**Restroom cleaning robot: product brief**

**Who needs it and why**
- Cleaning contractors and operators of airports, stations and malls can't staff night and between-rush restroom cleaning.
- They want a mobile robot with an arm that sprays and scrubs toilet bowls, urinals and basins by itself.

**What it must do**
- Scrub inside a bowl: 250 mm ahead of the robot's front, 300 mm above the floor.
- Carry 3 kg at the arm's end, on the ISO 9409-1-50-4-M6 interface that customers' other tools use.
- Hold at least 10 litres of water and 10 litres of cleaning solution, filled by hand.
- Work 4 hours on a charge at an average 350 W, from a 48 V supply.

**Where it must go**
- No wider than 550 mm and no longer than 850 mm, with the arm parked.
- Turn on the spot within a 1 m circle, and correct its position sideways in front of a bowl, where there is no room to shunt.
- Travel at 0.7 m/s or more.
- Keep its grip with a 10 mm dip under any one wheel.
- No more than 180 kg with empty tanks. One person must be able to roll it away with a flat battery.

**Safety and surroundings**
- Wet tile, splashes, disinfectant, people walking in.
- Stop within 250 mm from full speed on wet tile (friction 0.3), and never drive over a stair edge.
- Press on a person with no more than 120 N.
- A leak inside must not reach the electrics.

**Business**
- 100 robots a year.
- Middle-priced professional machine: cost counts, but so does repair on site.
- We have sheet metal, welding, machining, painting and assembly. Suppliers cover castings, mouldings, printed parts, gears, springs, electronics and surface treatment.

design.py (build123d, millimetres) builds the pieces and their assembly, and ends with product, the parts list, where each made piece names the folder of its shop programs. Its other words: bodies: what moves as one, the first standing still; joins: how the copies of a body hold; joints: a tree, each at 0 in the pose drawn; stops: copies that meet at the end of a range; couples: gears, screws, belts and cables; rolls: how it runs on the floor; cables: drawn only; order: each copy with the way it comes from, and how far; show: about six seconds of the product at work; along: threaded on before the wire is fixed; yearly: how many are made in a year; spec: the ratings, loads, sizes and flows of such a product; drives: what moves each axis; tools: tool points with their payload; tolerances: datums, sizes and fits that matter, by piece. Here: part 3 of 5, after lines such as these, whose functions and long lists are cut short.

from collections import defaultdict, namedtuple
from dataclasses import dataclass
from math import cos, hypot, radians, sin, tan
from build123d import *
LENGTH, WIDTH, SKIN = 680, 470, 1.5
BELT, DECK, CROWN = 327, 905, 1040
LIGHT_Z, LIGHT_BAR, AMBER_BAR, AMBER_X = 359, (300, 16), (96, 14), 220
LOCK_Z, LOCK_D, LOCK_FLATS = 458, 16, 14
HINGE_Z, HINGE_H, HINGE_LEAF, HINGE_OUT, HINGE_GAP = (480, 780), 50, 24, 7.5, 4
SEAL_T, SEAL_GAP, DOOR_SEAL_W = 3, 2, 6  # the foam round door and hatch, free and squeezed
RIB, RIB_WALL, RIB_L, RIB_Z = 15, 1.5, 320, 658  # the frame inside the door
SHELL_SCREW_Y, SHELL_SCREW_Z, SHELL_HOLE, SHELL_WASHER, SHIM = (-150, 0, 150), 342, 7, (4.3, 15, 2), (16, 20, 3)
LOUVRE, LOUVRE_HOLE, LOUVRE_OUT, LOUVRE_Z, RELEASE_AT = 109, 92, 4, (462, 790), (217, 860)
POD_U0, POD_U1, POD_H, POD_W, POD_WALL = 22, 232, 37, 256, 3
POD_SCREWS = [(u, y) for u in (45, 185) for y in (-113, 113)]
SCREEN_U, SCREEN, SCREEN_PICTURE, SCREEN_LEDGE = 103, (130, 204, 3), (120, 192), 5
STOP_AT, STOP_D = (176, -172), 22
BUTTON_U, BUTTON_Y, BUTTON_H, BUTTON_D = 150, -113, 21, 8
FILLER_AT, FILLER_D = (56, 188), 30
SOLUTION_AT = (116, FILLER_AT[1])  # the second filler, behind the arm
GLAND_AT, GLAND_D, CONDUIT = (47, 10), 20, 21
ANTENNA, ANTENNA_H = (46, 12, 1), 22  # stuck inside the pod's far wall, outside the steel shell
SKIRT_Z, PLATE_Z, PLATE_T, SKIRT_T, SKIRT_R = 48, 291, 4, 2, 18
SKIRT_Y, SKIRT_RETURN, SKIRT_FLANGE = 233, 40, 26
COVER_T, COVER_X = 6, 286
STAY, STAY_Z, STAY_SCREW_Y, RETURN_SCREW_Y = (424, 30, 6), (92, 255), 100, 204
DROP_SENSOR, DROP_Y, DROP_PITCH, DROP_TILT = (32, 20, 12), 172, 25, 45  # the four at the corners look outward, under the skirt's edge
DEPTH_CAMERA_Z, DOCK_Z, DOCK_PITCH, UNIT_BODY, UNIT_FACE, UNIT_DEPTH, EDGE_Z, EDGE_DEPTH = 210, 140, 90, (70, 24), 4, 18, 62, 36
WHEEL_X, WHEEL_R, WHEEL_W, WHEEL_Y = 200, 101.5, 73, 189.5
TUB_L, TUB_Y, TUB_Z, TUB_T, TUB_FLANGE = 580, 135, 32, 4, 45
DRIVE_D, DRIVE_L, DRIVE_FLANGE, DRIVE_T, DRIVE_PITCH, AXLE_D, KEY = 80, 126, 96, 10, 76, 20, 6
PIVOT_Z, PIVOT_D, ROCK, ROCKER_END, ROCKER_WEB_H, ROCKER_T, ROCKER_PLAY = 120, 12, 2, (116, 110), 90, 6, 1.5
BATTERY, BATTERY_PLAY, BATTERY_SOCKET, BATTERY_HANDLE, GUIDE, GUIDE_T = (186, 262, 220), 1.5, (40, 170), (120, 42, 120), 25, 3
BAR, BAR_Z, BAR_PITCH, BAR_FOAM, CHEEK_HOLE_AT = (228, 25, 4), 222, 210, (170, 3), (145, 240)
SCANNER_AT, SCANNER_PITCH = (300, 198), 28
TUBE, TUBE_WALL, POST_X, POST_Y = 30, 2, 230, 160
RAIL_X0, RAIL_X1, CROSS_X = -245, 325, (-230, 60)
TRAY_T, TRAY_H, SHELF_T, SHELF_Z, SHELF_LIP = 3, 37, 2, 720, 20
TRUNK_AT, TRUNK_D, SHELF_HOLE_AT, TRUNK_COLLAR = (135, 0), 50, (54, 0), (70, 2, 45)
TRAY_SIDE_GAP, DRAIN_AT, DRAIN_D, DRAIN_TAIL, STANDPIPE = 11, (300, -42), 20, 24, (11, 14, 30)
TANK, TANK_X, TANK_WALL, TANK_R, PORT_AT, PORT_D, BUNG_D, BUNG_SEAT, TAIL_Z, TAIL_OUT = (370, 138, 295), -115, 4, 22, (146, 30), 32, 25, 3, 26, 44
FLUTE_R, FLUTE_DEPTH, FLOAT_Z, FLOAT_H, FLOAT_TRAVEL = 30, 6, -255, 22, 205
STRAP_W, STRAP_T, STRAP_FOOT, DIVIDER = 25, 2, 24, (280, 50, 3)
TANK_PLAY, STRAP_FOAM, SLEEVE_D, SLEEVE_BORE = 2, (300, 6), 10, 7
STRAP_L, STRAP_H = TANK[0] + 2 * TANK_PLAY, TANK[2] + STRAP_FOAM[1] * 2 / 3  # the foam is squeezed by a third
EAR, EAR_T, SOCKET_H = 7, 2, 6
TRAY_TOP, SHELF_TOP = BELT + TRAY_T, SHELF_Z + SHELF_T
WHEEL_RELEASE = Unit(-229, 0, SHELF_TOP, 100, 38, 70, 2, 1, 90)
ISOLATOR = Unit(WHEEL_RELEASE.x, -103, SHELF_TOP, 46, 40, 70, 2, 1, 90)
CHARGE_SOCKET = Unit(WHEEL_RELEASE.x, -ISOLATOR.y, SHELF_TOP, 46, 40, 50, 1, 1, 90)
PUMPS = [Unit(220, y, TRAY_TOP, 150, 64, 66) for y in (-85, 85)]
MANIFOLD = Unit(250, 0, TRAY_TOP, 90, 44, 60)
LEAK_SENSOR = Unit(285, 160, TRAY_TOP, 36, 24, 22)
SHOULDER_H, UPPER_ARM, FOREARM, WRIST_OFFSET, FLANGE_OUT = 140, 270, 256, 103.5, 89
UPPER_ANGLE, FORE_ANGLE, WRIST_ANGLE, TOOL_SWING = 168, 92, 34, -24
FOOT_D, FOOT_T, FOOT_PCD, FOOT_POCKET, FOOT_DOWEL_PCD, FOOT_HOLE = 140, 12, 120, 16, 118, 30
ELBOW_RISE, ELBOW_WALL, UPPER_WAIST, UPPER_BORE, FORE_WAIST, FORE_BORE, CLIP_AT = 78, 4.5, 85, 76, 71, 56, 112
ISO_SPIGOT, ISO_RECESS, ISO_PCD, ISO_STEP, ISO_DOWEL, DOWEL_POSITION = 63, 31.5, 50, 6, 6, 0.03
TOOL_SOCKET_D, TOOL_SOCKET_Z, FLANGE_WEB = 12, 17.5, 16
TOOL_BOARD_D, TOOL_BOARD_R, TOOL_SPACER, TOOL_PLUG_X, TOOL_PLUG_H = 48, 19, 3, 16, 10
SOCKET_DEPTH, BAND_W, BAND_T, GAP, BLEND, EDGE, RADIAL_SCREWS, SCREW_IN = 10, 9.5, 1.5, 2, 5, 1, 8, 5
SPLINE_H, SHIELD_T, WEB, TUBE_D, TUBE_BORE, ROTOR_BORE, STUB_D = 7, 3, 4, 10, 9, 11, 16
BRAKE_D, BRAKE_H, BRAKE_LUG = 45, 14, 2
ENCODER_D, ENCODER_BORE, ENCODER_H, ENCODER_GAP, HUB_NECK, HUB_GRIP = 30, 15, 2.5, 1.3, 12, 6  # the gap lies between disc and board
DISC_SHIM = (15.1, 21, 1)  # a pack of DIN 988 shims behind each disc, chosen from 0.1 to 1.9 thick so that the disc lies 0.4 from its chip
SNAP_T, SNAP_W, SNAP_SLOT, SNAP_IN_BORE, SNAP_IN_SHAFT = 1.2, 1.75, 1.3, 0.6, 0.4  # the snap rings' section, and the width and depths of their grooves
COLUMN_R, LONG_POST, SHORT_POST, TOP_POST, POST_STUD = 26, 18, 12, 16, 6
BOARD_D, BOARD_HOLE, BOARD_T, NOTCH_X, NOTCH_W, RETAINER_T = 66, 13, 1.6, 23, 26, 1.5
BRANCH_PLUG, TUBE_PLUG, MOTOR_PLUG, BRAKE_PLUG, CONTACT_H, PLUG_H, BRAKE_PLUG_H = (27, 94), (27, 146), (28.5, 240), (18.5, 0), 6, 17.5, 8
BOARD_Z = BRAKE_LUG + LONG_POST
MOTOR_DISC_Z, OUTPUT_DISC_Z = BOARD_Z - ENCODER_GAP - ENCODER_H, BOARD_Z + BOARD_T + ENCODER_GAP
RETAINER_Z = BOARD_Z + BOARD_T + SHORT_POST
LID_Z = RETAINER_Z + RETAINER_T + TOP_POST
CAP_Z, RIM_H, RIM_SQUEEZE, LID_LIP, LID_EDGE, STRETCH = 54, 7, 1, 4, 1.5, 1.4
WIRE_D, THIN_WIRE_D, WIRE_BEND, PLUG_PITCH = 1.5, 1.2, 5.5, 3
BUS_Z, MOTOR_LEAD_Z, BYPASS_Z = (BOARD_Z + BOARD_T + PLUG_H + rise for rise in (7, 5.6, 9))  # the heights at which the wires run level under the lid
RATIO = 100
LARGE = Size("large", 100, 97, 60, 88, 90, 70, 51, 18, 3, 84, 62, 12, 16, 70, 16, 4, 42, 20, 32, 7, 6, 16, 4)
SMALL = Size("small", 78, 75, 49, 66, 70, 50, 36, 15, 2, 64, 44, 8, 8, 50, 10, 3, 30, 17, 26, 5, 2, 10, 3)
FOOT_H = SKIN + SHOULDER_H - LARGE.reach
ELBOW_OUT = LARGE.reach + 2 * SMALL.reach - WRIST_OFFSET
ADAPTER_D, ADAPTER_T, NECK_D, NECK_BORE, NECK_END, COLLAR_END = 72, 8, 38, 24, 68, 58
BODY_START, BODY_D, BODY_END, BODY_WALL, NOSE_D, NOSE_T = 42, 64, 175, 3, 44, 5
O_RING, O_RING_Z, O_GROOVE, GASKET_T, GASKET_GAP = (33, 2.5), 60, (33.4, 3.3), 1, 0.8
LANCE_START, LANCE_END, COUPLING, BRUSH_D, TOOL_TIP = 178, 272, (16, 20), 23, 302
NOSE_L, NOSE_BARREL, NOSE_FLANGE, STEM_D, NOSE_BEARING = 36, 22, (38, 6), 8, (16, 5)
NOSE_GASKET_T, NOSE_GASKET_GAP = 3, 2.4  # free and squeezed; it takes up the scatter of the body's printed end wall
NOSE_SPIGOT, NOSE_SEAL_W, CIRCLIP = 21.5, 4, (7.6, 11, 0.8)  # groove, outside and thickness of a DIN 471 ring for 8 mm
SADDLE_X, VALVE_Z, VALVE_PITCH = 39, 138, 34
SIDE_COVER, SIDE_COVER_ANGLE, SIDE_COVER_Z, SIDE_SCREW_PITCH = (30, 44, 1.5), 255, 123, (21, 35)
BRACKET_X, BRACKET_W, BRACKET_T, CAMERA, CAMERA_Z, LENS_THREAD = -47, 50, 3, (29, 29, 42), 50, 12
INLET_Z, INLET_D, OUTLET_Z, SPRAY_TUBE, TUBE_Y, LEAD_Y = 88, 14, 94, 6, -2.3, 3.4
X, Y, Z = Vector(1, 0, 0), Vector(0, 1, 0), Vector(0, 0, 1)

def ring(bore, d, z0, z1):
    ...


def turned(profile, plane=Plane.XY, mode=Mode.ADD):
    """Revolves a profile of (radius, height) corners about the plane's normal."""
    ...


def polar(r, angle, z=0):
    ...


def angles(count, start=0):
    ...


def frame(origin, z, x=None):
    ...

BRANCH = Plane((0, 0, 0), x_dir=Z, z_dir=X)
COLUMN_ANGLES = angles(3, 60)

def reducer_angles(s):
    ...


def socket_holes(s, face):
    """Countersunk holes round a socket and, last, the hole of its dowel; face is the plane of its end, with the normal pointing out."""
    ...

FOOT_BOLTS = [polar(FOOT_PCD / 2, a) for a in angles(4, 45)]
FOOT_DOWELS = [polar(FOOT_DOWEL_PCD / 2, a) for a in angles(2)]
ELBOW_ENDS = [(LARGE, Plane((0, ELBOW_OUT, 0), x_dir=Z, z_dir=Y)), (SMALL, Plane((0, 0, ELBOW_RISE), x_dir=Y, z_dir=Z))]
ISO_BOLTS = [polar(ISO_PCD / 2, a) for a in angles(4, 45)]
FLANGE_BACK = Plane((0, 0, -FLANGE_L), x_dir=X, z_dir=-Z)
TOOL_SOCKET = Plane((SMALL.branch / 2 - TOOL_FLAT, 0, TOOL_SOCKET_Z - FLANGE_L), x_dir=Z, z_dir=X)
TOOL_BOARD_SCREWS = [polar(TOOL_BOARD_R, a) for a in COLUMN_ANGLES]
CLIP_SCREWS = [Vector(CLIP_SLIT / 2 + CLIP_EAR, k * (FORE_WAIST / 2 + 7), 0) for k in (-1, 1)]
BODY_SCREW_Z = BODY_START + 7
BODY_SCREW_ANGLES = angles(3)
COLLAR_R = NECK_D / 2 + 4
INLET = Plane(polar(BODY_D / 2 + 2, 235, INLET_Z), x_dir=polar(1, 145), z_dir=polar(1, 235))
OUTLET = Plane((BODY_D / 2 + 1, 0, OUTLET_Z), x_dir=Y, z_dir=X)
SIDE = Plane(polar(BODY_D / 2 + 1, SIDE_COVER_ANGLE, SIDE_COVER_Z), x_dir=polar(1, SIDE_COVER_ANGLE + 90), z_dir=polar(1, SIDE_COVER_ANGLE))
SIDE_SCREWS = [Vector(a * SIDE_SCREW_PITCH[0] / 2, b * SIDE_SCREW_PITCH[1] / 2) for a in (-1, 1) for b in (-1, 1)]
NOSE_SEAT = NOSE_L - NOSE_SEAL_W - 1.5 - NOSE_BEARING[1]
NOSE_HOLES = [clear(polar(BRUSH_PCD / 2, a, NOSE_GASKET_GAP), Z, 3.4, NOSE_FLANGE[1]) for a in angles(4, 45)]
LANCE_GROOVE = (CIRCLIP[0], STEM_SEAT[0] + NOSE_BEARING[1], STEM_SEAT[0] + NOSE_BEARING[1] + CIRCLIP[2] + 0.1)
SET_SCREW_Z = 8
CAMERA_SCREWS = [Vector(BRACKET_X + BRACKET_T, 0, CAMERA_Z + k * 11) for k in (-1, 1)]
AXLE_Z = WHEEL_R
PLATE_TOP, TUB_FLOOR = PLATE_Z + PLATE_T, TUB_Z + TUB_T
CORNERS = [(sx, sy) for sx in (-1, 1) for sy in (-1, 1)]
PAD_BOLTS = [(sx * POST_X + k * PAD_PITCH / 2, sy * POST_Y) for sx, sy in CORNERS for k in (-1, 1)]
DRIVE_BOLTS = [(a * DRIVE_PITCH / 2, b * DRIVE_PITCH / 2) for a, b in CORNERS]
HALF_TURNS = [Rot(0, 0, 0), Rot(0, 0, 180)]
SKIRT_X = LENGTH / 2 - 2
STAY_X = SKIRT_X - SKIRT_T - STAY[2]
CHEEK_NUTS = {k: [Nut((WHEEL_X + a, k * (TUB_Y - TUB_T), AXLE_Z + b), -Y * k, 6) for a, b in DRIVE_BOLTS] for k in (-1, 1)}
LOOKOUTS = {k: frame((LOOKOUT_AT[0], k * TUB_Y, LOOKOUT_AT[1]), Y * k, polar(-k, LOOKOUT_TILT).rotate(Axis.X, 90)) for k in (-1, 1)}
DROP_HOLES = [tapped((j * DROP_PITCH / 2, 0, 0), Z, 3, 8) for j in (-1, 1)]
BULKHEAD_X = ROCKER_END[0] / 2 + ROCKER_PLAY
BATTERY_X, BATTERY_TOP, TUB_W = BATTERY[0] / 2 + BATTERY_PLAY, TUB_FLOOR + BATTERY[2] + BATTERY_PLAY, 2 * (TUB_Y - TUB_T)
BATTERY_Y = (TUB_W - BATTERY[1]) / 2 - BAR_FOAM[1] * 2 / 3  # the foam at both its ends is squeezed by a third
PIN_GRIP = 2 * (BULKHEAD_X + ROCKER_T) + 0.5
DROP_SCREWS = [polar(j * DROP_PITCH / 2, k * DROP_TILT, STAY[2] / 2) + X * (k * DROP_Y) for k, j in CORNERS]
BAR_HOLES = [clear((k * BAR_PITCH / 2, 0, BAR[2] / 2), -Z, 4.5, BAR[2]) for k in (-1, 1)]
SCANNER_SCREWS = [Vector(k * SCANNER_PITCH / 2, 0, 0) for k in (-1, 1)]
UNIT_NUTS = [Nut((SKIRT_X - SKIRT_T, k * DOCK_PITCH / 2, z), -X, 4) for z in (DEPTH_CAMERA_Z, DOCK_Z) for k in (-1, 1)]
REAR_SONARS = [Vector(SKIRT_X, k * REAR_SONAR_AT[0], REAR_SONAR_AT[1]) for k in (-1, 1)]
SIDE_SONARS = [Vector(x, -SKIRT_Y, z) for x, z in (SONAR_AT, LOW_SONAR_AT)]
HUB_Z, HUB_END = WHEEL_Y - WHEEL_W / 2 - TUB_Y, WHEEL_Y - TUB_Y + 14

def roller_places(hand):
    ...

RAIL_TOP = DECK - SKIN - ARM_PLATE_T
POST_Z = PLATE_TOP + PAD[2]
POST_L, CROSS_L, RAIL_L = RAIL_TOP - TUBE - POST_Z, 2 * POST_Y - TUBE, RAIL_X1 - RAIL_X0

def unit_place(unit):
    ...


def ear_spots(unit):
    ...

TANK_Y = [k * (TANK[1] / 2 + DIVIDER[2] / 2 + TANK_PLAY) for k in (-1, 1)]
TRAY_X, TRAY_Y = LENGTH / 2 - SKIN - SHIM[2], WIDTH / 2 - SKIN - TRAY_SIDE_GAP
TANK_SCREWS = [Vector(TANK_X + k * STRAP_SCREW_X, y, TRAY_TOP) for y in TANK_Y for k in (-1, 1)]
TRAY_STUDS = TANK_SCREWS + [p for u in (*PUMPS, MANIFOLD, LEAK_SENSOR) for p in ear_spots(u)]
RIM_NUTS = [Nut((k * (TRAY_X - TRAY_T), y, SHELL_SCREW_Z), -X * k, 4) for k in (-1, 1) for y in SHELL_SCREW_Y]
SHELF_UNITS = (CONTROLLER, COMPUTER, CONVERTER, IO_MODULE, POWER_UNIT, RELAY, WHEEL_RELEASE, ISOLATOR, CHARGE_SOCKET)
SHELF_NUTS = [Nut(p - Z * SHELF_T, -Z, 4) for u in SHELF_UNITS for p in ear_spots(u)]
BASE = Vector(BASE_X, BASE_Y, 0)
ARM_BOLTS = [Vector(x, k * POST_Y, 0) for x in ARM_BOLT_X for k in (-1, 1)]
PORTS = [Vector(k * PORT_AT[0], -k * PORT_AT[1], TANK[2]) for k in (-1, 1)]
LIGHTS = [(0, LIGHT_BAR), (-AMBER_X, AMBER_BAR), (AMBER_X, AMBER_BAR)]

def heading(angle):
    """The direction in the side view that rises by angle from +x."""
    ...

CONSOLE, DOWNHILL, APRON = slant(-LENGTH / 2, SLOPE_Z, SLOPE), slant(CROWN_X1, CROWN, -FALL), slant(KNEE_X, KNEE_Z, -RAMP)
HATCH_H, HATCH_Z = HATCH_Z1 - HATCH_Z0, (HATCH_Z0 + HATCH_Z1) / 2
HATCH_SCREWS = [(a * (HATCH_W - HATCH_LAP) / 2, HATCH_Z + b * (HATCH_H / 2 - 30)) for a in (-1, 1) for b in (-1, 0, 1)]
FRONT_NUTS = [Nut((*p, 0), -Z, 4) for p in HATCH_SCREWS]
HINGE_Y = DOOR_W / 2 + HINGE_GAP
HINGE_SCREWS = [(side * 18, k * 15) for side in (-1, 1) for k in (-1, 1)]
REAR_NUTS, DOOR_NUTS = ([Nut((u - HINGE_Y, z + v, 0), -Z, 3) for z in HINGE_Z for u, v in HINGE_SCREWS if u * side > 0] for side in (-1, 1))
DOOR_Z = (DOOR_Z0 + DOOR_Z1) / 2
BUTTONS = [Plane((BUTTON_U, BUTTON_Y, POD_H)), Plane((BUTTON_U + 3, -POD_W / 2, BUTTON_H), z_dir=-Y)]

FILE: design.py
def make_antenna():
    with BuildPart() as antenna:
        with BuildSketch():
            RectangleRounded(*ANTENNA[:2], 1)
        extrude(amount=ANTENNA[2])
    return antenna.part


def make_stop_body():
    with BuildPart() as body:
        turned([(0, -38), (STOP_D / 2 - 1, -38), (STOP_D / 2 - 1, -14), (STOP_D / 2, -14), (STOP_D / 2, 0), (22, 0), (22, 2), (15, 4), (14, 12), (0, 12)])  # IEC 60947-5-1, 22 mm
    return body.part


def make_stop_button():
    with BuildPart() as button:
        turned([(0, 12), (10, 12), (10, 17), (18, 18), (18, 26, 5), (0, 29)])
    return button.part


def make_filler_neck():
    with BuildPart() as neck:
        turned([(8.5, -30), (10, -30), (10, -14), (FILLER_D / 2, -12), (FILLER_D / 2, 0), (22, 0), (22, 3), (17, 3), (17, 18), (13, 18), (13, -8), (8.5, -12)])
    return neck.part


def make_filler_cap():
    with BuildPart() as cap:
        turned([(17, 6), (21, 6), (21, 26, 4), (0, 26), (0, 18), (17, 18)])
        with Locations((0, 0, 14)), PolarLocations(22, 10):
            Cylinder(2.5, 30, mode=Mode.SUBTRACT)
    return cap.part


GLAND_RISE, GLAND_OUT = 21, 42


def make_conduit_elbow():
    with BuildPart() as elbow:
        turned([(0, -10), (GLAND_D / 2, -10), (GLAND_D / 2, 0), (15, 0), (15, GLAND_RISE + 15, 12), (0, GLAND_RISE + 15)])
        mouth = Plane((0, 0, GLAND_RISE), z_dir=-Y)
        turned([(0, 0), (14, 0), (14, 18), (16, 18), (16, GLAND_OUT, 2), (0, GLAND_OUT)], mouth)
        turned(ring(0, 15, -10, GLAND_RISE + 4), mode=Mode.SUBTRACT)
        turned([(0, 0), (7, 0), (7, 14), (CONDUIT / 2 + 0.2, 20), (CONDUIT / 2 + 0.2, GLAND_OUT), (0, GLAND_OUT)], mouth, Mode.SUBTRACT)
    return elbow.part


INLET_RISE, INLET_OUT = 11, 24


def make_inlet_elbow():
    with BuildPart() as elbow:
        turned([(0, -6), (INLET_D / 2, -6), (INLET_D / 2, 0), (9.5, 0), (9.5, INLET_RISE + 9.5, 7), (0, INLET_RISE + 9.5)])
        mouth = Plane((0, 0, INLET_RISE), z_dir=Y)
        turned([(0, 0), (8.5, 0), (8.5, 12), (9.5, 12), (9.5, INLET_OUT, 1), (0, INLET_OUT)], mouth)
        turned(ring(0, 11, -6, INLET_RISE + 3), mode=Mode.SUBTRACT)
        turned([(0, 0), (5, 0), (5, 10), (INLET_D / 2 + 0.2, 13), (INLET_D / 2 + 0.2, INLET_OUT), (0, INLET_OUT)], mouth, Mode.SUBTRACT)
    return elbow.part


# ---------------------------------------------------------------- where each copy stands, and the order of assembly
places, bodies, joins, order, joints, stops, couples, drives = defaultdict(list), defaultdict(list, cabinet=[]), [], [], [], [], [], []
HERE = Location()


def put(piece, place=HERE, body="cabinet"):
    places[piece].append(place)
    bodies[body].append(f"{piece}-{len(places[piece])}")
    return bodies[body][-1]


def step(copies, way=None, travel=30):
    copies = [copies] if isinstance(copies, str) else list(copies)
    return {"put": copies} if way is None else {"put": copies, "from": tuple(way), "travel": travel}


def group(name, steps, way=None, travel=30):
    return [{"group": name, "steps": steps}, step("@" + name, way, travel)]


def joined(copy, other, how):
    joins.append([copy, other, how])
    return copy


def axis_of(place):
    return Plane(place).z_dir


def screws(piece, place, spots, way, body="cabinet", travel=30, beyond=None):
    """One step of screws at spots of a frame; way points from the tip to the head, beyond is the rest of the way out."""
    seats = [place * frame(p, way) for p in spots]
    names, out = [put(piece, seat, body) for seat in seats], axis_of(seats[0])
    return {"put": names, "path": [tuple(out * travel), tuple(beyond)]} if beyond else step(names, out, travel)


def with_nuts(piece, nuts, place=HERE, body="cabinet"):
    """A sheet, and the steps that press its self-clinching nuts in."""
    sheet, sides = put(piece, place, body), defaultdict(list)
    for nut in nuts:
        sides[tuple(nut.way)].append(joined(put(f"Clinch nut M{nut.size}", place * frame(nut.at, nut.way), body), sheet, "press"))
    return sheet, [step(sheet), *(step(names, axis_of(place * frame((0, 0, 0), way)), 8) for way, names in sides.items())]


def sonar(place):
    return [step(put("Ultrasonic sensor", place), axis_of(place)), step(put("Panel nut M18", place * Pos(0, 0, -SKIRT_T)), -axis_of(place), 15)]


def close_socket(s, holder, place, holes, body):
    """The dowel and the radial screws of a socket, and the band that is stretched over them."""
    *holes, pin = holes
    seat = place * frame(pin.at, pin.along)
    steps = [step(joined(put("Link dowel", seat, body), holder, "press"), -axis_of(seat), 18), *(screws("Flat screw M3x8", place, [h.at], -h.along, body, 18) for h in holes)]
    centre, normal = sum((h.at for h in holes), Vector()) / len(holes), (holes[1].at - holes[0].at).cross(holes[2].at - holes[1].at).normalized()
    band = put(f"{s.name.title()} cover band", place * frame(centre + normal * SCREW_IN, normal), body)
    return steps + [{"put": [joined(band, holder, "press")], "in_place": "opened"}]  # the band is stretched over the link and grips by its own tension


def joint_module(name, s, case, out, case_body, out_body, parent, limit, speed):
    """Stands one module: case is the housing's frame, out that of its output. Gives its housing, its steps, and those that close it once the harness is plugged in."""
    size, up, rotor = s.name.title(), axis_of(case), name + " rotor"
    at = lambda z: case * Pos(0, 0, z)
    own = lambda piece, place=case, body=case_body: put(f"{size} {piece}", place, body)
    housing, shaft, shield, flange = own("housing"), own("rotor shaft", body=rotor), own("end shield"), own("output flange", out, out_body)
    stator, magnet = joined(own("stator", at(s.stack_z)), housing, "glue"), joined(own("magnet rotor", at(s.stack_z), rotor), shaft, "glue")
    front, rear = ([own("bearing outer ring", at(z)), joined(own("bearing inner ring", at(z), rotor), shaft, "press")] for z in (s.front, s.bulkhead_under))
    # The front bearing is located both ways by two snap rings. The rear one floats, and the wave washer presses on it harder than the wave generator's thrust (107 and 52 N) can lift.
    snap_rings = [{"put": [snap], "in_place": "opened"} for snap in (own("bore snap ring", at(s.front + s.bearing_w)), own("shaft snap ring", at(s.front - SNAP_T), rotor))]
    reducer = [joined(own("wave generator", body=rotor), shaft, "press"), own("flexspline"), own("roller outer ring"), own("roller inner ring", out, out_body), own("circular spline", out, out_body)]
    tube = joined(own("cable tube", out, out_body), flange, "glue")
    seal = joined(own("gap seal", out * Pos(0, 0, -s.reach), out_body), flange, "press")  # it is stretched on
    shaft_seal, tube_seal = joined(own("shaft seal", at(s.seal_z)), shield, "press"), joined(put("Tube seal", at(s.end + 1), rotor), shaft, "press")
    retainer, brake = put("Retaining plate", at(s.bulkhead + RETAINER_Z), case_body), "Brake" if s is LARGE else "Wrist brake"
    hub_at = out * Pos(0, 0, s.bulkhead + OUTPUT_DISC_Z)
    hub = joined(put("Encoder hub", hub_at, out_body), tube, "press")
    column = lambda z: [polar(COLUMN_R, a, s.bulkhead + z) for a in COLUMN_ANGLES]
    steps = [step(housing), step(stator, -up, 70), step(own("wave washer", at(s.bulkhead_under + s.bearing_w)), -up, 80),
             *group(name + " rotor", [step(shaft), step(magnet, -up, 60), step(rear, up, 45), step(tube_seal, -up, 8),
                                      *group(name + " shield", [step(shield), step(front, up, 15), snap_rings[0]], -up, 40), snap_rings[1], step(shaft_seal, -up, 25)], -up, 110),
             step(reducer, -up, 45),
             screws(f"Cap screw M3x{25 if s is SMALL else 30}", case, [polar(s.outer_pcd / 2, a, s.hat - s.ring_h) for a in reducer_angles(s)], -Z, case_body, 45),
             # brake hub and encoder ring are pressed on while the shaft's front end still stands on the anvil
             step([put(brake + " body", at(s.bulkhead), case_body), joined(put(brake + " disc", at(s.bulkhead), rotor), shaft, "press")], up, 55), screws("Long standoff", case, column(BRAKE_LUG), Z, case_body, 55),
             step(put("Disc shim", at(s.bulkhead + MOTOR_DISC_Z - DISC_SHIM[2]), rotor), up, 35),
             step(joined(put("Motor encoder ring", at(s.bulkhead + MOTOR_DISC_Z), rotor), shaft, "press"), up, 35),
             *group(name + " output", [step(flange), step(tube, up, 15), step(seal, -up, 15)], -up, 125),
             screws("Cap screw M3x16", out, [polar(s.inner_pcd / 2, a, s.end - WEB) for a in angles(s.inner_screws)], -Z, out_body),
             step(put("Drive board", at(s.bulkhead + BOARD_Z), case_body), up), screws("Short standoff", case, column(BOARD_Z + BOARD_T), Z, case_body),
             *group(name + " encoder", [step(hub), step(put("Disc shim", hub_at * Pos(0, 0, ENCODER_H), out_body), -up, 8), step(joined(put("Output encoder ring", hub_at, out_body), hub, "glue"), -up, 8)], up),
             *group(name + " retainer", [step(retainer), step(joined(put("Tube bush", at(s.bulkhead + RETAINER_Z), case_body), retainer, "press"), up, 8)], up),
             screws("Top standoff", case, column(RETAINER_Z + RETAINER_T), Z, case_body)]
    closing = [step(own("cap rim", at(s.mouth)), up), step(own("lid", at(s.bulkhead + LID_Z)), up), screws("Flat screw M3x8", case, column(CAP_Z), Z, case_body)]
    child, sense = (out_body, 1) if parent == case_body else (case_body, -1)
    hinge = {"type": "hinge", "at": tuple(case.position), "axis": tuple(up)}
    joints.extend([{"name": name, "on": parent, "moves": child, **hinge, "range": limit}, {"name": rotor, "on": case_body, "moves": rotor, **hinge}])
    couples.append({"follows": rotor, "drive": name, "ratio": sense * (RATIO + 1), "between": [reducer[0], reducer[4 if sense > 0 else 1]], "unit": True})
    rated, peak = (64, 107) if s is LARGE else (14, 36)
    drives.append({"joint": name, "by": [stator, magnet], "rated": rated, "peak": peak, "speed": speed, "brake": True})
    return housing, steps, closing


# The screws of arm, wheels and tool are class 10.9 or better and are set with thread locker. Those round the sockets work in shear and are tightened to 0.6 N m only

# chassis
floor, cheeks = put("Chassis floor"), []
order += [step(floor)]
for k, piece in ((-1, "Chassis cheek"), (1, "Far cheek")):
    cheek, steps = with_nuts(piece, CHEEK_NUTS[k])
    cheeks.append(joined(cheek, floor, "weld"))
    order += group(cheek + " with nuts", steps, Z)
PIVOT = Vector(-WHEEL_X, 0, PIVOT_Z)
bulkheads = [put("Pivot bulkhead", frame(PIVOT + X * (k * BULKHEAD_X), X * k, Y * k)) for k in (-1, 1)]
guides = [put("Battery guide", frame((k * x, -k * TUB_W / 2, z), Y * k, Z * j)) for x, z, j in ((BATTERY_X, TUB_FLOOR, 1), (BATTERY_X + GUIDE_T, BATTERY_TOP + GUIDE_T, -1)) for k in (-1, 1)]
order += [step(bulkheads, Z, 260), step(guides[:2], Z, 260), step(guides[2:], Z, 40)]
joins += [[part, cheek, "weld"] for part in bulkheads + guides for cheek in cheeks] + [[part, floor, "weld"] for part in bulkheads + guides[:2]]
for k in (-1, 1):
    seats = [frame((k * (STAY_X + STAY[2] / 2), 0, z), X * k, Y * k) for z in STAY_Z]
    stays = [put("Skirt stay", seat) for seat in seats]
    joins += [[stay, cheek, "weld"] for stay in stays for cheek in cheeks]
    tilted = [frame((k * STAY_X, j * DROP_Y, STAY_Z[0]), -X * k, -Y * k) * Rot(0, 0, -j * k * DROP_TILT) for j in (-1, 1)]
    order += [step(stays, X * k), step([put("Drop sensor", place) for place in tilted], -X * k), screws("Flat screw M3x12", seats[0], DROP_SCREWS, Z)]

for k, place in LOOKOUTS.items():
    order += [step(put("Drop sensor", place), Y * k), screws("Cap screw M3x10", place * Pos(0, 0, -TUB_T), [h.at for h in DROP_HOLES], -Z)]

# the rocker, welded and then reamed in line
ends = [put("Rocker end", frame((-WHEEL_X, k * TUB_Y, AXLE_Z), Y * k, X), "rocker") for k in (-1, 1)]
webs = [put("Rocker web", frame(PIVOT + X * (k * (ROCKER_END[0] / 2 - ROCKER_T)), X * k, Y * k), "rocker") for k in (-1, 1)]
joins += [[web, end, "weld"] for web in webs for end in ends]
bushes = [step(joined(put("Pivot bush", frame(PIVOT + X * (k * ROCKER_END[0] / 2), X * k), "rocker"), web, "press"), X * k, 12) for k, web in zip((-1, 1), webs)]
order += group("rocker", [step(ends[0]), step(webs, Y), step(ends[1], Y), *bushes], -Y, 2 * TUB_Y + 10)
PIN = frame(PIVOT - X * (BULKHEAD_X + ROCKER_T), X, -Z)
pin = put("Pivot pin", PIN)
order += [step(pin, -X, PIN_GRIP + 10), step(joined(put("E-clip", PIN * Pos(0, 0, PIN_GRIP)), pin, "snap"), Z)]
joints.append({"name": "rocker", "type": "hinge", "on": "cabinet", "moves": "rocker", "at": tuple(PIVOT), "axis": (1, 0, 0), "range": [-ROCK, ROCK], "holds_by": "load"})
stops += [{"joint": "rocker", "at": k * ROCK, "between": pair} for k, pair in zip((-1, 1), map(list, zip(ends, cheeks)))]
order += [step(joined(put("Plate grommet", frame((CHEEK_HOLE_AT[0], TUB_T - TUB_Y, CHEEK_HOLE_AT[1]), -Y)), cheeks[0], "snap"), -Y)]
scanner_places = [turn * Pos(*SCANNER_AT, PLATE_TOP) for turn in HALF_TURNS]
plate = put("Chassis plate")
order += group("chassis plate", [step(plate), step(joined(put("Plate collar", Pos(*TRUNK_AT, PLATE_TOP)), plate, "weld"), Z), step(joined(put("Plate grommet", Pos(*TRUNK_AT, PLATE_Z)), plate, "snap"), Z, 40),
                                 step([joined(put("Scanner seal", p), plate, "glue") for p in scanner_places], Z), step([put("Laser scanner", p) for p in scanner_places], Z),
                                 *(screws("Cap screw M3x8", p * Pos(0, 0, -PLATE_T), SCANNER_SCREWS, -Z) for p in scanner_places)], Z)

# frame, MIG welded in a jig
tray, studs = put("Drip tray"), [put("Weld stud", Pos(p)) for p in TRAY_STUDS]
joins += [[tray, stud, "weld"] for stud in studs]
frame_steps = [step(tray), step(studs, Z), *(step(joined(put("Blind nut", frame(nut.at, nut.way)), tray, "weld"), nut.way, 8) for nut in RIM_NUTS)]
shelf, shelf_steps = with_nuts("Shelf", SHELF_NUTS)
posts = [joined(put("Post", Pos(sx * POST_X, sy * POST_Y, POST_Z) * Rot(0, 0, 90 + 90 * sx)), tray, "weld") for sx, sy in CORNERS]
pads = [joined(put("Post pad", Pos(sx * POST_X, sy * POST_Y, PLATE_TOP)), post, "weld") for (sx, sy), post in zip(CORNERS, posts)]
divider = joined(put("Tank divider", frame((TANK_X, DIVIDER[2] / 2, TRAY_TOP), -Y, X)), tray, "weld")
collar = joined(put("Trunk collar", Pos(*TRUNK_AT, TRAY_TOP)), tray, "weld")
rails = [put("Side rail", frame((RAIL_X0, k * POST_Y, RAIL_TOP - TUBE / 2), X, Y)) for k in (-1, 1)]
crosses = [put("Cross rail", frame((x, -CROSS_L / 2, RAIL_TOP - TUBE / 2), Y, -Z)) for x in CROSS_X]
sleeves = [joined(put("Rail sleeve", Pos(p + Z * (RAIL_TOP - TUBE))), rails[p.Y > 0], "weld") for p in ARM_BOLTS]
joins += [[shelf, post, "weld"] for post in posts] + [[rails[sy > 0], post, "weld"] for (sx, sy), post in zip(CORNERS, posts)] + [[c, r, "weld"] for c in crosses for r in rails]
frame_steps += [step(posts, Z, 60), step(pads, -Z), step([divider, collar], Z), *group("shelf", shelf_steps, Z, 170), step(rails, Z), step(crosses, Z, 40), step(sleeves, Z, 40)]
drain = put("Tray drain", Pos(*DRAIN_AT, TRAY_TOP))
frame_steps += [step(drain, Z), step(put("Panel nut M20", Pos(*DRAIN_AT, BELT)), -Z), step(joined(put("Standpipe", Pos(*DRAIN_AT, TRAY_TOP)), drain, "press"), Z)]
order += group("frame", frame_steps, Z, 50)
order += [screws("Cap screw M6x14", HERE, [(x, y, PLATE_Z - TUB_T) for x, y in PAD_BOLTS], -Z, travel=25)]
order += [{"put": [joined(put(piece, Pos(*at, z)), sheet, "snap")], "path": [(0, 0, TRUNK_COLLAR[2] + 10), (0, -260, 0)]}
          for piece, sheet, at, z in (("Tray grommet", tray, TRUNK_AT, BELT), ("Sheet grommet", shelf, SHELF_HOLE_AT, SHELF_Z))]

# wheels
rolling, drive_places = [], []
for sx, sy in CORNERS:
    name, out = f"{'front' if sx > 0 else 'rear'} {'left' if sy > 0 else 'right'} wheel", Y * sy
    mount = frame((sx * WHEEL_X, sy * TUB_Y, AXLE_Z), out, -X * sy)
    centre, carrier = mount * Pos(0, 0, WHEEL_Y - TUB_Y), "cabinet" if sx > 0 else "rocker"
    motor = [put("Wheel drive", mount, carrier), put("Wheel axle", mount, name)]
    hand = -sx * sy  # the four rollers on the floor lie in a diamond, so each wheel turns the robot with a lever of 275 mm
    hub = put(f"{'Right' if hand > 0 else 'Left'} hand wheel hub", centre, name)
    rollers = [put("Wheel roller", centre * p, name) for p in roller_places(hand)]
    order += [step(motor, out, DRIVE_L + 10), screws(f"Cap screw M6x{20 if sx > 0 else 16}", mount, [(a, b, DRIVE_T) for a, b in DRIVE_BOLTS], Z, carrier), step([hub, *rollers], out, 70),
              step(put("Axle washer", mount * Pos(0, 0, HUB_END), name), out), screws("Cap screw M6x16", mount, [(0, 0, HUB_END + 3)], Z, name)]
    joints.append({"name": name, "type": "hinge", "on": carrier, "moves": name, "at": tuple(centre.position), "axis": (0, 1, 0)})
    drives.append({"joint": name, "by": motor, "rated": 11.5, "peak": 30, "speed": 452, "brake": True})
    rolling.append([name, *rollers])
    drive_places.append((carrier, mount))

# battery: with the near skirt and the bar off, it is drawn out by its handle
order += [step(joined(put("Bar foam", frame((0, TUB_W / 2, TUB_FLOOR + BATTERY[2] / 2), -Y, X)), cheeks[1], "glue"), -Y, TUB_W + 110), step(put("Battery", Pos(0, BATTERY_Y, TUB_FLOOR)), -Y, BATTERY[1] + 110)]
seat = frame((0, -TUB_Y, BAR_Z), -Y, X)
bar = put("Battery bar", seat * Pos(0, 0, BAR[2] / 2))
order += group("battery bar", [step(bar), step(joined(put("Bar foam", seat * Rot(180, 0, 0)), bar, "glue"), Y)], -Y, 110)
order += [screws("Button screw M4x8", seat * Pos(0, 0, BAR[2] / 2), [h.at for h in BAR_HOLES], Z, travel=110)]

# skirts: all their screws go in level, from the robot's ends
for turn in HALF_TURNS:
    side, skirt = axis_of(turn * frame((0, 0, 0), -Y)), put("Skirt side", turn)
    cover = joined(put("Wheel cover", turn * frame((0, -SKIRT_Y, 0), -Y, X)), skirt, "glue")  # on double-sided foam tape
    steps = [step(skirt), step(cover, side), step(joined(put("Side edge", turn * frame((0, -SKIRT_Y - COVER_T, EDGE_Z), Z, -Y)), cover, "glue"), side),
             *(s for p in SIDE_SONARS for s in sonar(turn * frame(p, -Y)))]
    order += group(skirt + " with cover", steps, side, 70)
    order += [screws("Button screw M4x8", turn, [(k * SKIRT_X, -RETURN_SCREW_Y, z) for z in STAY_Z], X * k) for k in (-1, 1)]
order += [*group("front skirt", with_nuts("Front skirt", UNIT_NUTS)[1], X, 40), *group("rear skirt", [step(put("Rear skirt", HALF_TURNS[1])), *(s for p in REAR_SONARS for s in sonar(HALF_TURNS[1] * frame(p, X)))], -X, 40)]
order += [screws("Button screw M4x8", turn, [(SKIRT_X, k * STAY_SCREW_Y, z) for k in (-1, 1) for z in STAY_Z], X) for turn in HALF_TURNS]
DEPTH_CAMERA, DOCK = (frame((SKIRT_X, 0, z), X, Y) for z in (DEPTH_CAMERA_Z, DOCK_Z))
block = put("Charging block", DOCK)
contacts = [joined(put("Charging contact", DOCK * Pos(k * 18, 0, UNIT_FACE)), block, "glue") for k in (-1, 1)]  # they come moulded into their block
order += [step(put("Depth camera", DEPTH_CAMERA), X), step([block, *contacts], X),
          *(screws("Button screw M4x8", place, [(k * DOCK_PITCH / 2, 0, UNIT_FACE) for k in (-1, 1)], Z) for place in (DEPTH_CAMERA, DOCK)),
          *(step(joined(put("Safety edge", turn * Pos(SKIRT_X, 0, EDGE_Z)), skirt, "glue"), way) for turn, skirt, way in zip(HALF_TURNS, ("Front skirt-1", "Rear skirt-1"), (X, -X)))]

# tanks and equipment; each tank is filled through its own filler on the shell, and emptied by its pump
for y in TANK_Y:
    seat = Pos(TANK_X, y, TRAY_TOP)
    tank, strap = put("Tank", seat), put("Tank strap", seat)
    level, mouth, port = "solution level" if y < 0 else "water level", seat * Pos(PORTS[0]), seat * Pos(PORTS[1])
    grommets = [joined(put("Tank grommet", place), tank, "snap") for place in (mouth, port)]
    suction = [joined(put("Suction lance", port), grommets[1], "press"), put("Level float", port, level)]
    joints.append({"name": level, "type": "slide", "on": "cabinet", "moves": level, "at": tuple(port.position), "axis": (0, 0, 1), "range": [0, FLOAT_TRAVEL], "holds_by": "load"})
    stops += [{"joint": level, "at": at, "between": suction} for at in (0, FLOAT_TRAVEL)]
    steps = [step(tank), step(grommets, Z), step(joined(put("Filler bung", mouth), grommets[0], "press"), Z), step(suction, Z, TANK[2])]
    steps += group(strap + " with foam", [step(strap), step(joined(put("Strap foam", seat * Pos(0, 0, STRAP_H - STRAP_FOAM[1])), strap, "glue"), -Z)], Z, TANK[2] + 10)
    order += [{"group": tank, "steps": steps}, {"put": ["@" + tank], "path": [(0, 0, TRAY_H), (-480, 0, 0)]}]
order += [screws("Flange nut", Pos(0, 0, STRAP_T), TANK_SCREWS[k::2], Z, travel=TRAY_H, beyond=X * reach) for k, reach in enumerate((-60, 320))]
for piece, unit in zip(("Pump", "Pump", "Valve manifold", "Leak sensor"), (*PUMPS, MANIFOLD, LEAK_SENSOR)):
    order += [{"put": [put(piece, unit_place(unit))], "path": [(0, 0, TRAY_H + 2), (250, 0, 0)]}, screws("Flange nut", Pos(0, 0, EAR_T), ear_spots(unit), Z, travel=100, beyond=X * 250)]
for piece, unit in zip(("Arm controller", "Computer", "Converter", "IO module", "Power unit", "Safety relay"), SHELF_UNITS):
    order += [step(put(piece, unit_place(unit)), Z, 180), screws("Button screw M4x6", Pos(0, 0, EAR_T), ear_spots(unit), Z, travel=180)]
for piece, unit in (("Wheel release", WHEEL_RELEASE), ("Battery isolator", ISOLATOR), ("Charging socket", CHARGE_SOCKET)):
    order += [{"put": [put(piece, unit_place(unit))], "path": [(0, 0, 5), (-150, 0, 0)]}, screws("Button screw M4x6", Pos(0, 0, EAR_T), ear_spots(unit), Z, travel=100, beyond=X * -150)]
arm_plate = put("Arm plate", Pos(0, 0, RAIL_TOP))
order += [step(arm_plate, Z), screws("Cap screw M6x40", Pos(0, 0, RAIL_TOP - TUBE), ARM_BOLTS[::2], -Z, travel=50, beyond=Y * -100),
          screws("Cap screw M6x40", Pos(0, 0, RAIL_TOP - TUBE), ARM_BOLTS[1::2], -Z, travel=50, beyond=Y * 100),
          step([joined(put("Dowel", Pos(BASE + p + Z * (DECK - SKIN - 7))), arm_plate, "press") for p in FOOT_DOWELS], Z)]

# shell, TIG welded and ground flush; it rests on the arm plate, and the console pod is bedded on it in sealant
FRONT, REAR = (frame((k * (LENGTH / 2 - SKIN), 0, 0), X * k, Y * k) for k in (1, -1))
LOCK = REAR * Pos(0, LOCK_Z, 2 * SKIN + SEAL_GAP)
top = put("Top skin")
front, front_steps = with_nuts("Front panel", FRONT_NUTS, FRONT)
rear, rear_steps = with_nuts("Rear panel", REAR_NUTS, REAR)
sides = [put("Side panel", frame((0, y, 0), -Y, X)) for y in (SKIN - WIDTH / 2, WIDTH / 2)]
joins += [[p, side, "weld"] for p in (top, front, rear) for side in sides] + [[front, top, "weld"], [rear, top, "weld"]]
shell = group("weldment", [step(sides[0]), step(top, Y), *group("front panel", front_steps, X), *group("rear panel", rear_steps, -X), step(sides[1], Y)])
for k, side in zip((-1, 1), sides):
    shell += [step([joined(put("Amber light" if x else "Light bar", frame((x, k * (WIDTH / 2 - SKIN), LIGHT_Z), Y * k, X)), side, "glue") for x, _ in LIGHTS], -Y * k)]
POD = CONSOLE.location
pod, lift = put("Console pod", POD), CONSOLE.z_dir
screen = POD * Pos(SCREEN_U, 0, POD_H - SCREEN[2])
ANTENNA_AT = POD * frame((SCREEN_U, POD_W / 2 - POD_WALL, ANTENNA_H), -Y, X)
console = [step(pod), {"put": [joined(put("Antenna", ANTENNA_AT), pod, "glue")], "path": [tuple(axis_of(ANTENNA_AT) * 6), tuple(lift * -50)]}]
for place in (POD * p.location for p in BUTTONS[::-1]):
    console += [step(put("Push button", place), axis_of(place)), {"put": [put("Panel nut M8", place * Pos(0, 0, -POD_WALL))], "path": [tuple(axis_of(place) * -6), tuple(lift * -50)]}]
console += [step([joined(put("Screen", screen), pod, "glue"), put("Screen glass", screen * Pos(0, 0, SCREEN[2] - 1))], lift)]
shell += group("console", console, lift, 60)
shell += [screws("Tapping screw 2.9x9.5", POD * Pos(0, 0, -SKIN), POD_SCREWS, -Z)]
STOP, GLAND, RELEASE = POD * Pos(*STOP_AT), APRON.location * Pos(*GLAND_AT), FRONT * Pos(*RELEASE_AT, SKIN)
FILLERS = [DOWNHILL.location * Pos(*at) for at in (SOLUTION_AT, FILLER_AT)]
for pieces, place, d in ((("Stop switch", "Stop button"), STOP, STOP_D), *((("Filler neck",), p, FILLER_D) for p in FILLERS), (("Conduit elbow",), GLAND, GLAND_D), (("Push button",), RELEASE, BUTTON_D)):
    shell += [step([put(p, place) for p in pieces], axis_of(place), 45), step(put(f"Panel nut M{d}", place * Pos(0, 0, -SKIN)), -axis_of(place), 45)]
shell += [step([put("Filler cap", place) for place in FILLERS], DOWNHILL.z_dir)]
order += group("shell", shell, Z, 620)
for k in (-1, 1):
    order += [{"put": [put("Shim", frame((k * TRAY_X, y, SHELL_SCREW_Z), X * k, Y * k)) for y in SHELL_SCREW_Y], "path": [(0, 0, -SHIM[1] - 4), (k * 30, 0, 0)]},
              step([put("Shell washer", frame((k * LENGTH / 2, y, SHELL_SCREW_Z), X * k)) for y in SHELL_SCREW_Y], X * k),
              screws("Button screw M4x16", HERE, [(k * (LENGTH / 2 + SHELL_WASHER[2]), y, SHELL_SCREW_Z) for y in SHELL_SCREW_Y], X * k)]
HATCH, DOOR = (panel * Pos(0, 0, SKIN + SEAL_GAP) for panel in (FRONT, REAR))
hatch = put("Hatch", HATCH)
order += group("hatch", [step(hatch), step(joined(put("Hatch seal", HATCH * Pos(0, HATCH_Z)), hatch, "glue"), -X), step([joined(put("Louvre", HATCH * Pos(0, z, SKIN)), hatch, "snap") for z in LOUVRE_Z], X)], X)
order += [screws("Button screw M4x8", HATCH * Pos(0, 0, SKIN), HATCH_SCREWS, Z)]
HINGES = [REAR * Pos(-HINGE_Y, z, SKIN + HINGE_OUT) for z in HINGE_Z]
leaf, door = with_nuts("Door", DOOR_NUTS, DOOR, "door")
rib_frame = DOOR * Pos(0, RIB_Z, -RIB / 2)
uprights = [joined(put("Door rib", rib_frame * frame((k * (RIB_L - RIB) / 2, -RIB_L / 2, 0), Y, -Z), "door"), leaf, "weld") for k in (-1, 1)]
levels = [joined(put("Door rib", rib_frame * frame((-RIB_L / 2, k * (RIB_L + RIB) / 2, 0), X, -Z), "door"), leaf, "weld") for k in (-1, 1)]
joins += [[a, b, "weld"] for a in uprights for b in levels]
door_seal = joined(put("Door seal", DOOR * Pos(0, DOOR_Z), "door"), leaf, "glue")
door += [step(uprights, X), step(levels, X), step(door_seal, X)]
door += [step([put("Lock body", LOCK, "door"), put("Lock handle", LOCK, "lock")], -X), step(put("Panel nut M16", LOCK * Pos(0, 0, -SKIN), "door"), X)]
door += [step(put("Lock cam", LOCK, "lock"), X), screws("Button screw M4x8", LOCK, [(0, 0, -13.2)], -Z, "lock")]
order += [{"group": "door", "steps": door}, {"put": ["@door"], "path": [(0, 0, 14), (-40, 0, 0)]}]
for hinge in HINGES:
    order += [step([put("Fixed hinge leaf", hinge), put("Moving hinge leaf", hinge, "door")], -X),
              *(screws(f"Flat screw M3x{length}", hinge, [p for p in HINGE_SCREWS if p[0] * side > 0], Z, body) for side, body, length in ((-1, "cabinet", 12), (1, "door", 8)))]
joints += [{"name": "door", "type": "hinge", "on": "cabinet", "moves": "door", "at": tuple(HINGES[0].position), "axis": (0, 0, -1), "range": [0, 180], "after": {"lock": 90}},
           {"name": "lock", "type": "hinge", "on": "door", "moves": "lock", "at": tuple(LOCK.position), "axis": (1, 0, 0), "range": [0, 90], "holds_by": ["Lock body-1", "Lock handle-1"]}]
# The latch's two stops and its detent lie inside it
stops += [{"joint": "door", "at": 0, "between": [door_seal, rear]}, {"joint": "door", "at": 180, "between": ["Moving hinge leaf-1", "Fixed hinge leaf-1"]}]

# arm
upper, fore, wrist = heading(UPPER_ANGLE), heading(FORE_ANGLE), heading(WRIST_ANGLE)
tool_way = heading(WRIST_ANGLE - 90) * cos(radians(TOOL_SWING)) + Y * sin(radians(TOOL_SWING))
P1 = BASE + Z * (DECK + SHOULDER_H)
P2 = P1 + Y * (2 * LARGE.reach)
P3 = P2 + upper * UPPER_ARM
PE = P3 - Y * (LARGE.reach + ELBOW_OUT)
P4 = PE + fore * FOREARM
P5 = P4 + Y * (2 * SMALL.reach)
P6 = P5 + wrist * (2 * SMALL.reach)
FOOT, ELBOW, TOOL = Pos(BASE + Z * (DECK - SKIN)), frame(PE, fore, Y.cross(fore)), frame(P6 + tool_way * FLANGE_OUT, tool_way, wrist)
BEND = UPPER_ANGLE - FORE_ANGLE
# The ranges are the arm's own. On this cabinet the controller keeps it clear of the shell, and within the conduit's slack:
# J1 to 170 degrees each way, J4, J5 and J6 to 430 degrees together, and of these only the poses that take up 1270 mm of conduit or less
# Within those limits the output encoders are absolute; each board stores its count of turns while the brake holds.
MODULES = {  # size, housing's frame, output's frame, the bodies of both, the link before, range from this pose, speed
    "J1": (LARGE, frame(P1, Z, Y), frame(P1, Z, X), "shoulder", "cabinet", "cabinet", [-360, 360], 150),
    "J2": (LARGE, frame(P2, Y, upper), frame(P2, Y, Z), "upper arm", "shoulder", "shoulder", [-360, 360], 150),
    "J3": (LARGE, frame(P3, Y, -upper), frame(P3, Y, fore), "upper arm", "forearm", "upper arm", [-158 - BEND, 158 - BEND], 180),
    "J4": (SMALL, frame(P4, -Y, -fore), frame(P4, -Y, -wrist), "forearm", "wrist 1", "forearm", [-360, 360], 230),
    "J5": (SMALL, frame(P5, -wrist, -Y), frame(P5, -wrist, -tool_way), "wrist 1", "wrist 2", "wrist 1", [-360, 360], 230),
    "J6": (SMALL, frame(P6, -tool_way, -wrist), frame(P6, -tool_way, wrist), "wrist 2", "tool", "wrist 2", [-360, 360], 230)}


lids = []


def add_module(name, way):
    housing, steps, closing = joint_module(name, *MODULES[name])
    lids.extend(closing)
    order.extend(group(name + " module", steps, way, 40))
    s, case, _, body = MODULES[name][:4]
    return close_socket(s, housing, case, socket_holes(s, BRANCH.offset(s.reach)), body)


foot = put("Foot", FOOT)
order += [step(foot, Z), screws("Cap screw M8x25", FOOT * Pos(0, 0, FOOT_T), FOOT_BOLTS, Z, travel=90), step(joined(put("Foot seal", Pos(BASE + Z * DECK)), top, "glue"), Z, FOOT_H)]
closing = add_module("J1", Z)
order += close_socket(LARGE, foot, FOOT, socket_holes(LARGE, Plane.XY.offset(FOOT_H)), "cabinet")
closing, last = add_module("J2", Y), closing
order += last + [step(put("Upper arm tube", frame(P2 + upper * LARGE.reach, upper, Y), "upper arm"), upper)] + closing
order += add_module("J3", upper)
elbow = put("Elbow", ELBOW, "forearm")
order += [step(elbow, -Y), *close_socket(LARGE, elbow, ELBOW, socket_holes(*ELBOW_ENDS[0]), "forearm")]
forearm = put("Forearm tube", ELBOW * ELBOW_ENDS[1][1].location, "forearm")
order += [step(forearm, fore), *close_socket(SMALL, elbow, ELBOW, socket_holes(*ELBOW_ENDS[1]), "forearm")]
for name, way in (("J4", fore), ("J5", Y), ("J6", wrist)):
    order += add_module(name, way)
flange, socket = put("Tool flange", TOOL, "tool"), TOOL * TOOL_SOCKET.location
TOOL_BOARD = TOOL * frame((0, 0, -FLANGE_WEB - TOOL_SPACER), -Z, X)
order += group("flange", [step(flange), step(put("Tool socket", socket, "tool"), axis_of(socket)), step([put("Spacer", TOOL_BOARD * Pos(p - Z * TOOL_SPACER), "tool") for p in TOOL_BOARD_SCREWS], -tool_way),
                          step(put("Tool board", TOOL_BOARD, "tool"), -tool_way), screws("Cap screw M3x10", TOOL_BOARD * Pos(0, 0, BOARD_T), TOOL_BOARD_SCREWS, Z, "tool", 35)], tool_way)
order += close_socket(SMALL, flange, TOOL, socket_holes(SMALL, FLANGE_BACK), "tool") + lids
CLIP = ELBOW * Pos(0, 0, CLIP_AT)
across = axis_of(CLIP * frame((0, 0, 0), X))
order += [step(joined(put(piece, CLIP, "forearm"), forearm, "clamp"), across * k, 45) for piece, k in (("Conduit clip", -1), ("Clip cap", 1))]
order += [screws("Tapping screw 2.9x13", CLIP, CLIP_SCREWS, X, "forearm")]

# tool
on_tool = lambda piece, place=HERE, body="tool": put(piece, TOOL * place, body)
CAMERA_AT, MOTOR_AT = Pos(BRACKET_X - CAMERA[0] / 2, 0, CAMERA_Z), Pos(0, 0, BODY_END - NOSE_T)
VALVE_AT = frame((SADDLE_X, 0, VALVE_Z), X, Z)
FITTING_AT = VALVE_AT * frame((-11, 0, 12), -X)
order += [step(joined(on_tool("Dowel", Pos(polar(ISO_PCD / 2, 90, -6))), flange, "press"), tool_way), step(on_tool("Tool adapter"), tool_way)]
order += group("camera", [step(on_tool("Camera bracket")), step(on_tool("Tool camera", CAMERA_AT), -wrist), step(on_tool("Camera lens", CAMERA_AT * Pos(0, 0, CAMERA[2] / 2)), tool_way),
                          screws("Cap screw M3x8", TOOL, CAMERA_SCREWS, X, "tool")], tool_way, 70)
order += [screws("Cap screw M6x16", TOOL * Pos(0, 0, ADAPTER_T), ISO_BOLTS[::3], Z, "tool", 70), screws("Cap screw M6x20", TOOL * Pos(0, 0, ADAPTER_T + BRACKET_T), ISO_BOLTS[1:3], Z, "tool", 90)]
order += [{"put": [on_tool("O-ring", Pos(0, 0, O_RING_Z))], "in_place": "opened"}]
brush_motor, tool_body = [on_tool("Brush motor", MOTOR_AT), on_tool("Brush shaft", MOTOR_AT, "brush")], on_tool("Tool body")
lance, nose, NOSE_BEARING_AT = on_tool("Lance", Pos(0, 0, LANCE_START), "brush"), on_tool("Nose", Pos(0, 0, BODY_END)), Pos(0, 0, BODY_END + NOSE_SEAT)
nose_bearing = [joined(on_tool("Nose bearing outer ring", NOSE_BEARING_AT), nose, "press"), joined(on_tool("Nose bearing inner ring", NOSE_BEARING_AT, "brush"), lance, "press")]
# The lance is set on the motor's shaft to a gauge length. Inlet and outlet are potted round tube and lead, and the screws of nose and collar are set in sealant
head = [step(tool_body), *(step(joined(on_tool(piece, port.location), tool_body, "glue"), axis_of(TOOL * port.location)) for piece, port in (("Inlet elbow", INLET), ("Outlet bush", OUTLET))),
        step(brush_motor, -tool_way, 160), step(lance, tool_way), screws("Set screw", TOOL, [(COUPLING[0] / 2, 0, LANCE_START + SET_SCREW_Z)], X, "brush", 12),
        step(on_tool("Nose gasket", Pos(0, 0, BODY_END)), tool_way, 100), step(nose, tool_way, 110), step(nose_bearing, tool_way, 80),
        {"put": [on_tool("Circlip", Pos(0, 0, LANCE_START + LANCE_GROOVE[1]), "brush")], "in_place": "opened"},
        step(joined(on_tool("Nose seal", Pos(0, 0, BODY_END + NOSE_L - NOSE_SEAL_W)), nose, "press"), tool_way, 70),
        screws("Cap screw M3x16", TOOL * Pos(0, 0, BODY_END + NOSE_FLANGE[1] - NOSE_GASKET_GAP), [h.at for h in NOSE_HOLES], Z, "tool", 50), step(on_tool("Brush", Pos(0, 0, LANCE_END), "brush"), tool_way),
        step(on_tool("Spray valve", VALVE_AT), wrist), screws("Tapping screw 2.9x9.5", TOOL * VALVE_AT, [(k * VALVE_PITCH / 2, 0, 2) for k in (-1, 1)], Z, "tool"),
        step(on_tool("Cover gasket", SIDE.location), axis_of(TOOL * SIDE.location)), step(on_tool("Side cover", SIDE.offset(GASKET_GAP).location), axis_of(TOOL * SIDE.location)),
        screws("Tapping screw 2.9x9.5", TOOL * SIDE.offset(GASKET_GAP + SIDE_COVER[2]).location, SIDE_SCREWS, Z, "tool"),
        step(on_tool("Spray nozzle", VALVE_AT * frame((11, 0, 12), X, -Z)), tool_way), step(on_tool("Tube fitting", FITTING_AT), -tool_way)]
order += group("brush head", head, tool_way)
order += [screws("Button screw M3x10", TOOL, [polar(COLLAR_R, a, BODY_SCREW_Z)], polar(1, a), "tool", 13) for a in BODY_SCREW_ANGLES]
joints.append({"name": "brush", "type": "hinge", "on": "tool", "moves": "brush", "at": tuple((TOOL * MOTOR_AT).position), "axis": tuple(tool_way)})
drives.append({"joint": "brush", "by": brush_motor, "rated": 0.4, "peak": 1.2, "speed": 3000})

# ---------------------------------------------------------------- cables and hoses
# 48 V, 40 Ah battery, 60 A lasting, with its 80 A fuse: two 16 mm2 leads to the power unit (branch fuses, two 60 A drive contactors, charge contactor); the on/off button wakes it.
#   The positive lead passes the lockable isolator behind the rear door, which parts the battery from all that it feeds.
#   The charging contacts (2 x 2.5 mm2, 20 A) are dead until the computer, over CAN, has the charge contactor close at the dock.
#   The charging socket behind the rear door (2 x 2.5 mm2, 20 A, on a 25 A branch fuse) lies ahead of all contactors, so it charges a flat battery too; its pilot pair holds the drive contactors open.
# 48 V switched, 60 A, from the drive contactors: four wheel drives (own drivers, encoders and brakes; 4.2 A rated, 11 A peak; each a 15 A fuse and an 8 mm lead with 2 x 1.5 mm2, CAN and a brake pair)
#   and the arm controller (30 A fuse, 2 x 4 mm2). Wheels (44 A peak) and arm (30 A peak) don't run at their peaks together: the arm is parked before the robot travels.
#   The wheel release, behind the rear door, feeds the four brake pairs (1.2 A together) from its own cells for half an hour and opens the stop circuit, so one person can push the robot, even with a flat battery.
# 48 V from the arm controller on two circuits, each 12 A lasting and 15 A peak behind a 15 A fuse, with three 0.75 mm2 PTFE wires and three Micro-Fit contacts a pole (4 A each, 5 A at most).
#   The first feeds J1 and J2 (11.5 A). The second passes them unbroken and feeds J3 to J6 and the tool (12 A). One CAN pair runs from board to board, J1 to J6, and on to the tool board.
#   The wires lie loose, side by side; they are threaded with their contacts crimped on, and then pushed into their plugs.
#   Each drive board drives its motor (10 A fuse, three phase leads) and its brake (1 A fuse, pulsed to 24 V, 0.2 A), and reads both encoder discs with its own chips.
#   With the drives cut, the release button on the front feeds both circuits through a 1 A limit for as long as it is held: the joint chosen on the screen opens its brake, damped by its shorted motor.
#   The tool's lead (1.1 A, 2.2 A peak) has one 0.33 mm2 wire a pole, for the tool board's XH plug, and a 3 A fuse in line where it leaves J6's board.
#   The tool board makes 24 V, 2 A lasting and 4 A peak, and switches the brush motor (three pins a pole; its shunt cuts a jammed brush off) and the spray valve through the tool socket.
# 24 V, 12 A, from the converter: computer, safety relay and IO module.
#   Computer: screen, Wi-Fi antenna (in the console pod), two laser scanners, depth camera, tool camera (through the conduit), a line to the safety relay, and three CAN lines: to the arm controller, to the IO module,
#   and to the power unit, whose hub joins the four wheel drives (set-points out, odometry back).
#   IO module: two pumps, valve manifold, two level senders (the screen shows the level and beeps at full), leak sensor, six lights, start button.
# Stop circuit: stop button, four safety edges, two scanners, six drop sensors, six ultrasonic sensors and the wheel release go to the safety relay, whose outputs hold the drive contactors in and feed the pumps' outputs.
#   Its lead to the power unit also carries the drives' safety bus, so it watches each wheel's speed and torque, and switches the scanners' fields to suit.
#   On wet tile (friction 0.3, so 2.1 m/s2 on 45 degree rollers) and with 60 ms of delay the robot stops in 202 mm from 0.8 m/s, 40 mm from 0.3, 22 mm from 0.2 and 8 mm from 0.1.
#   Forward: 0.8 m/s, with a field of 500 mm; two drop sensors see the floor 283 mm ahead of the front wheels. Near a wall or a bowl: 0.2 m/s, within the edge's 26 mm of overtravel.
#   Backward, sideways and, at the corners, turning: 0.3 m/s, with fields of 300 mm and the ultrasonic sensors for what lies under the scanners; the corners' drop sensors see the floor
#   124 mm beyond the wheels' middles lengthwise and 74 mm sideways. In these directions the wheels' push is held to 100 N, and near a wall or a person the speed to 0.1 m/s, within the edges' overtravel.
#   After a trip by an edge or a drop sensor, the start button lets it back away from that sensor at 0.1 m/s.
#   The arm leaves its parked zone only with the wheels at rest and a field of 2.5 m round J1, or up to the walls: 929 mm to the brush's tip, 480 mm walked in the 0.3 s of a stop, and 1074 mm of reach (ISO 13855).
#   A breach stops arm, brush and spray, by the relay's lead to the arm controller, which reports the parked zone back and holds the tip to 1 m/s and, by motor currents and both encoders, to 100 N.
cables = []


def course(*stations):
    """Stations (body, point, direction); one given as (body, point) heads for its neighbours, and a point alone lies on the cabinet."""
    rows = [s if isinstance(s[0], str) else ("cabinet", s) for s in map(tuple, stations)]
    points = [Vector(r[1]) for r in rows]
    ways = [(b - a).normalized() for a, b in zip(points, points[1:])]
    return [(r[0], p, Vector(r[2] if len(r) > 2 else a + b).normalized()) for r, p, a, b in zip(rows, points, ways[:1] + ways, ways + ways[-1:])]


def cable(d, stations, finish="black rubber"):
    cables.append({"d": d, "finish": finish, "through": [[body, tuple(p), tuple(way)] for body, p, way in course(*stations)]})


def on(body, place, *stations):
    """Stations (point, direction) given in a piece's frame."""
    return [(body, (place * Pos(p)).position, axis_of(place * frame((0, 0, 0), way))) for p, way in stations]


def back(stations):
    return [(body, p, -Vector(way)) for body, p, way in stations[::-1]]


def fixed(*stations):
    return on("cabinet", HERE, *stations)


def corners(body, place, *points):
    return [(body, (place * Pos(p)).position) for p in points]


def legs(way):
    return [(q - p).normalized() for (_, p), (_, q) in zip(way, way[1:])]


def rounded(radius, way):
    """Stations along straight legs between corners (body, point), with an arc at each corner."""
    ways = legs(way)
    stations = [(*way[0], ways[0])]
    for (body, p), a, b in zip(way[1:], ways, ways[1:]):
        reach = radius * tan(radians(a.get_angle(b)) / 2)
        stations += [(body, p - a * reach, a), (body, p + b * reach, b)] if reach > 0.3 else [(body, p, a + b)]
    return stations + [(*way[-1], ways[-1])]


def side_by_side(way, lay):
    """The corners of each wire of a flat bundle that starts upward and lies flat in its first bend; lay gives each wire's column and row."""
    ways, wires = legs(way), []
    across = ways[0].cross(ways[1]).normalized()
    for column, row in lay:
        offset = (across * column + ways[0].cross(across) * row) * WIRE_D
        wires.append([(way[0][0], way[0][1] + offset)])
        for (body, p), a, b in zip(way[1:], ways, ways[1:] + ways[-1:]):
            mitre = (a + b).normalized()
            wires[-1].append((body, p + offset - a * (offset.dot(mitre) / a.dot(mitre))))
            offset -= mitre * (2 * offset.dot(mitre))
    return wires


def from_header(name, socket, level, onward, lay, pitch=PLUG_PITCH):
    """Each wire rises out of its own cavity of a plug on the drive board, and joins the bundle at this level."""
    s, case, _, body = MODULES[name][:4]
    wires = side_by_side(corners(body, case, *(polar(*socket, s.bulkhead + z) for z in (BOARD_Z, level))) + onward, lay)
    for wire, (column, row) in zip(wires, lay):
        cavity = polar(socket[0] + row * pitch, socket[1]) + polar(column * pitch, socket[1] - 90)
        wire[:2] = corners(body, case, cavity + Z * (s.bulkhead + BOARD_Z + BOARD_T + CONTACT_H), cavity + Z * (s.bulkhead + level + row * WIRE_D))
    return wires


def down_tube(name, aside, level, beyond):
    """Over the bush's mouth and down the cable tube, off its axis toward the plug or away from it."""
    s, case, _, case_body, out_body = MODULES[name][:5]
    return corners(case_body, case, polar(aside, TUBE_PLUG[1], s.bulkhead + level)) + corners(out_body, case, polar(aside, TUBE_PLUG[1], s.end - WEB - beyond))


def through_tube(name, beyond=7):
    """From its plug on the board down the cable tube; in J1 and J2 it leaves half of the bore to the second circuit."""
    return from_header(name, TUBE_PLUG, BUS_Z, down_tube(name, WIRE_D * (name in ("J1", "J2")), BUS_Z, beyond), BUS_LAY)
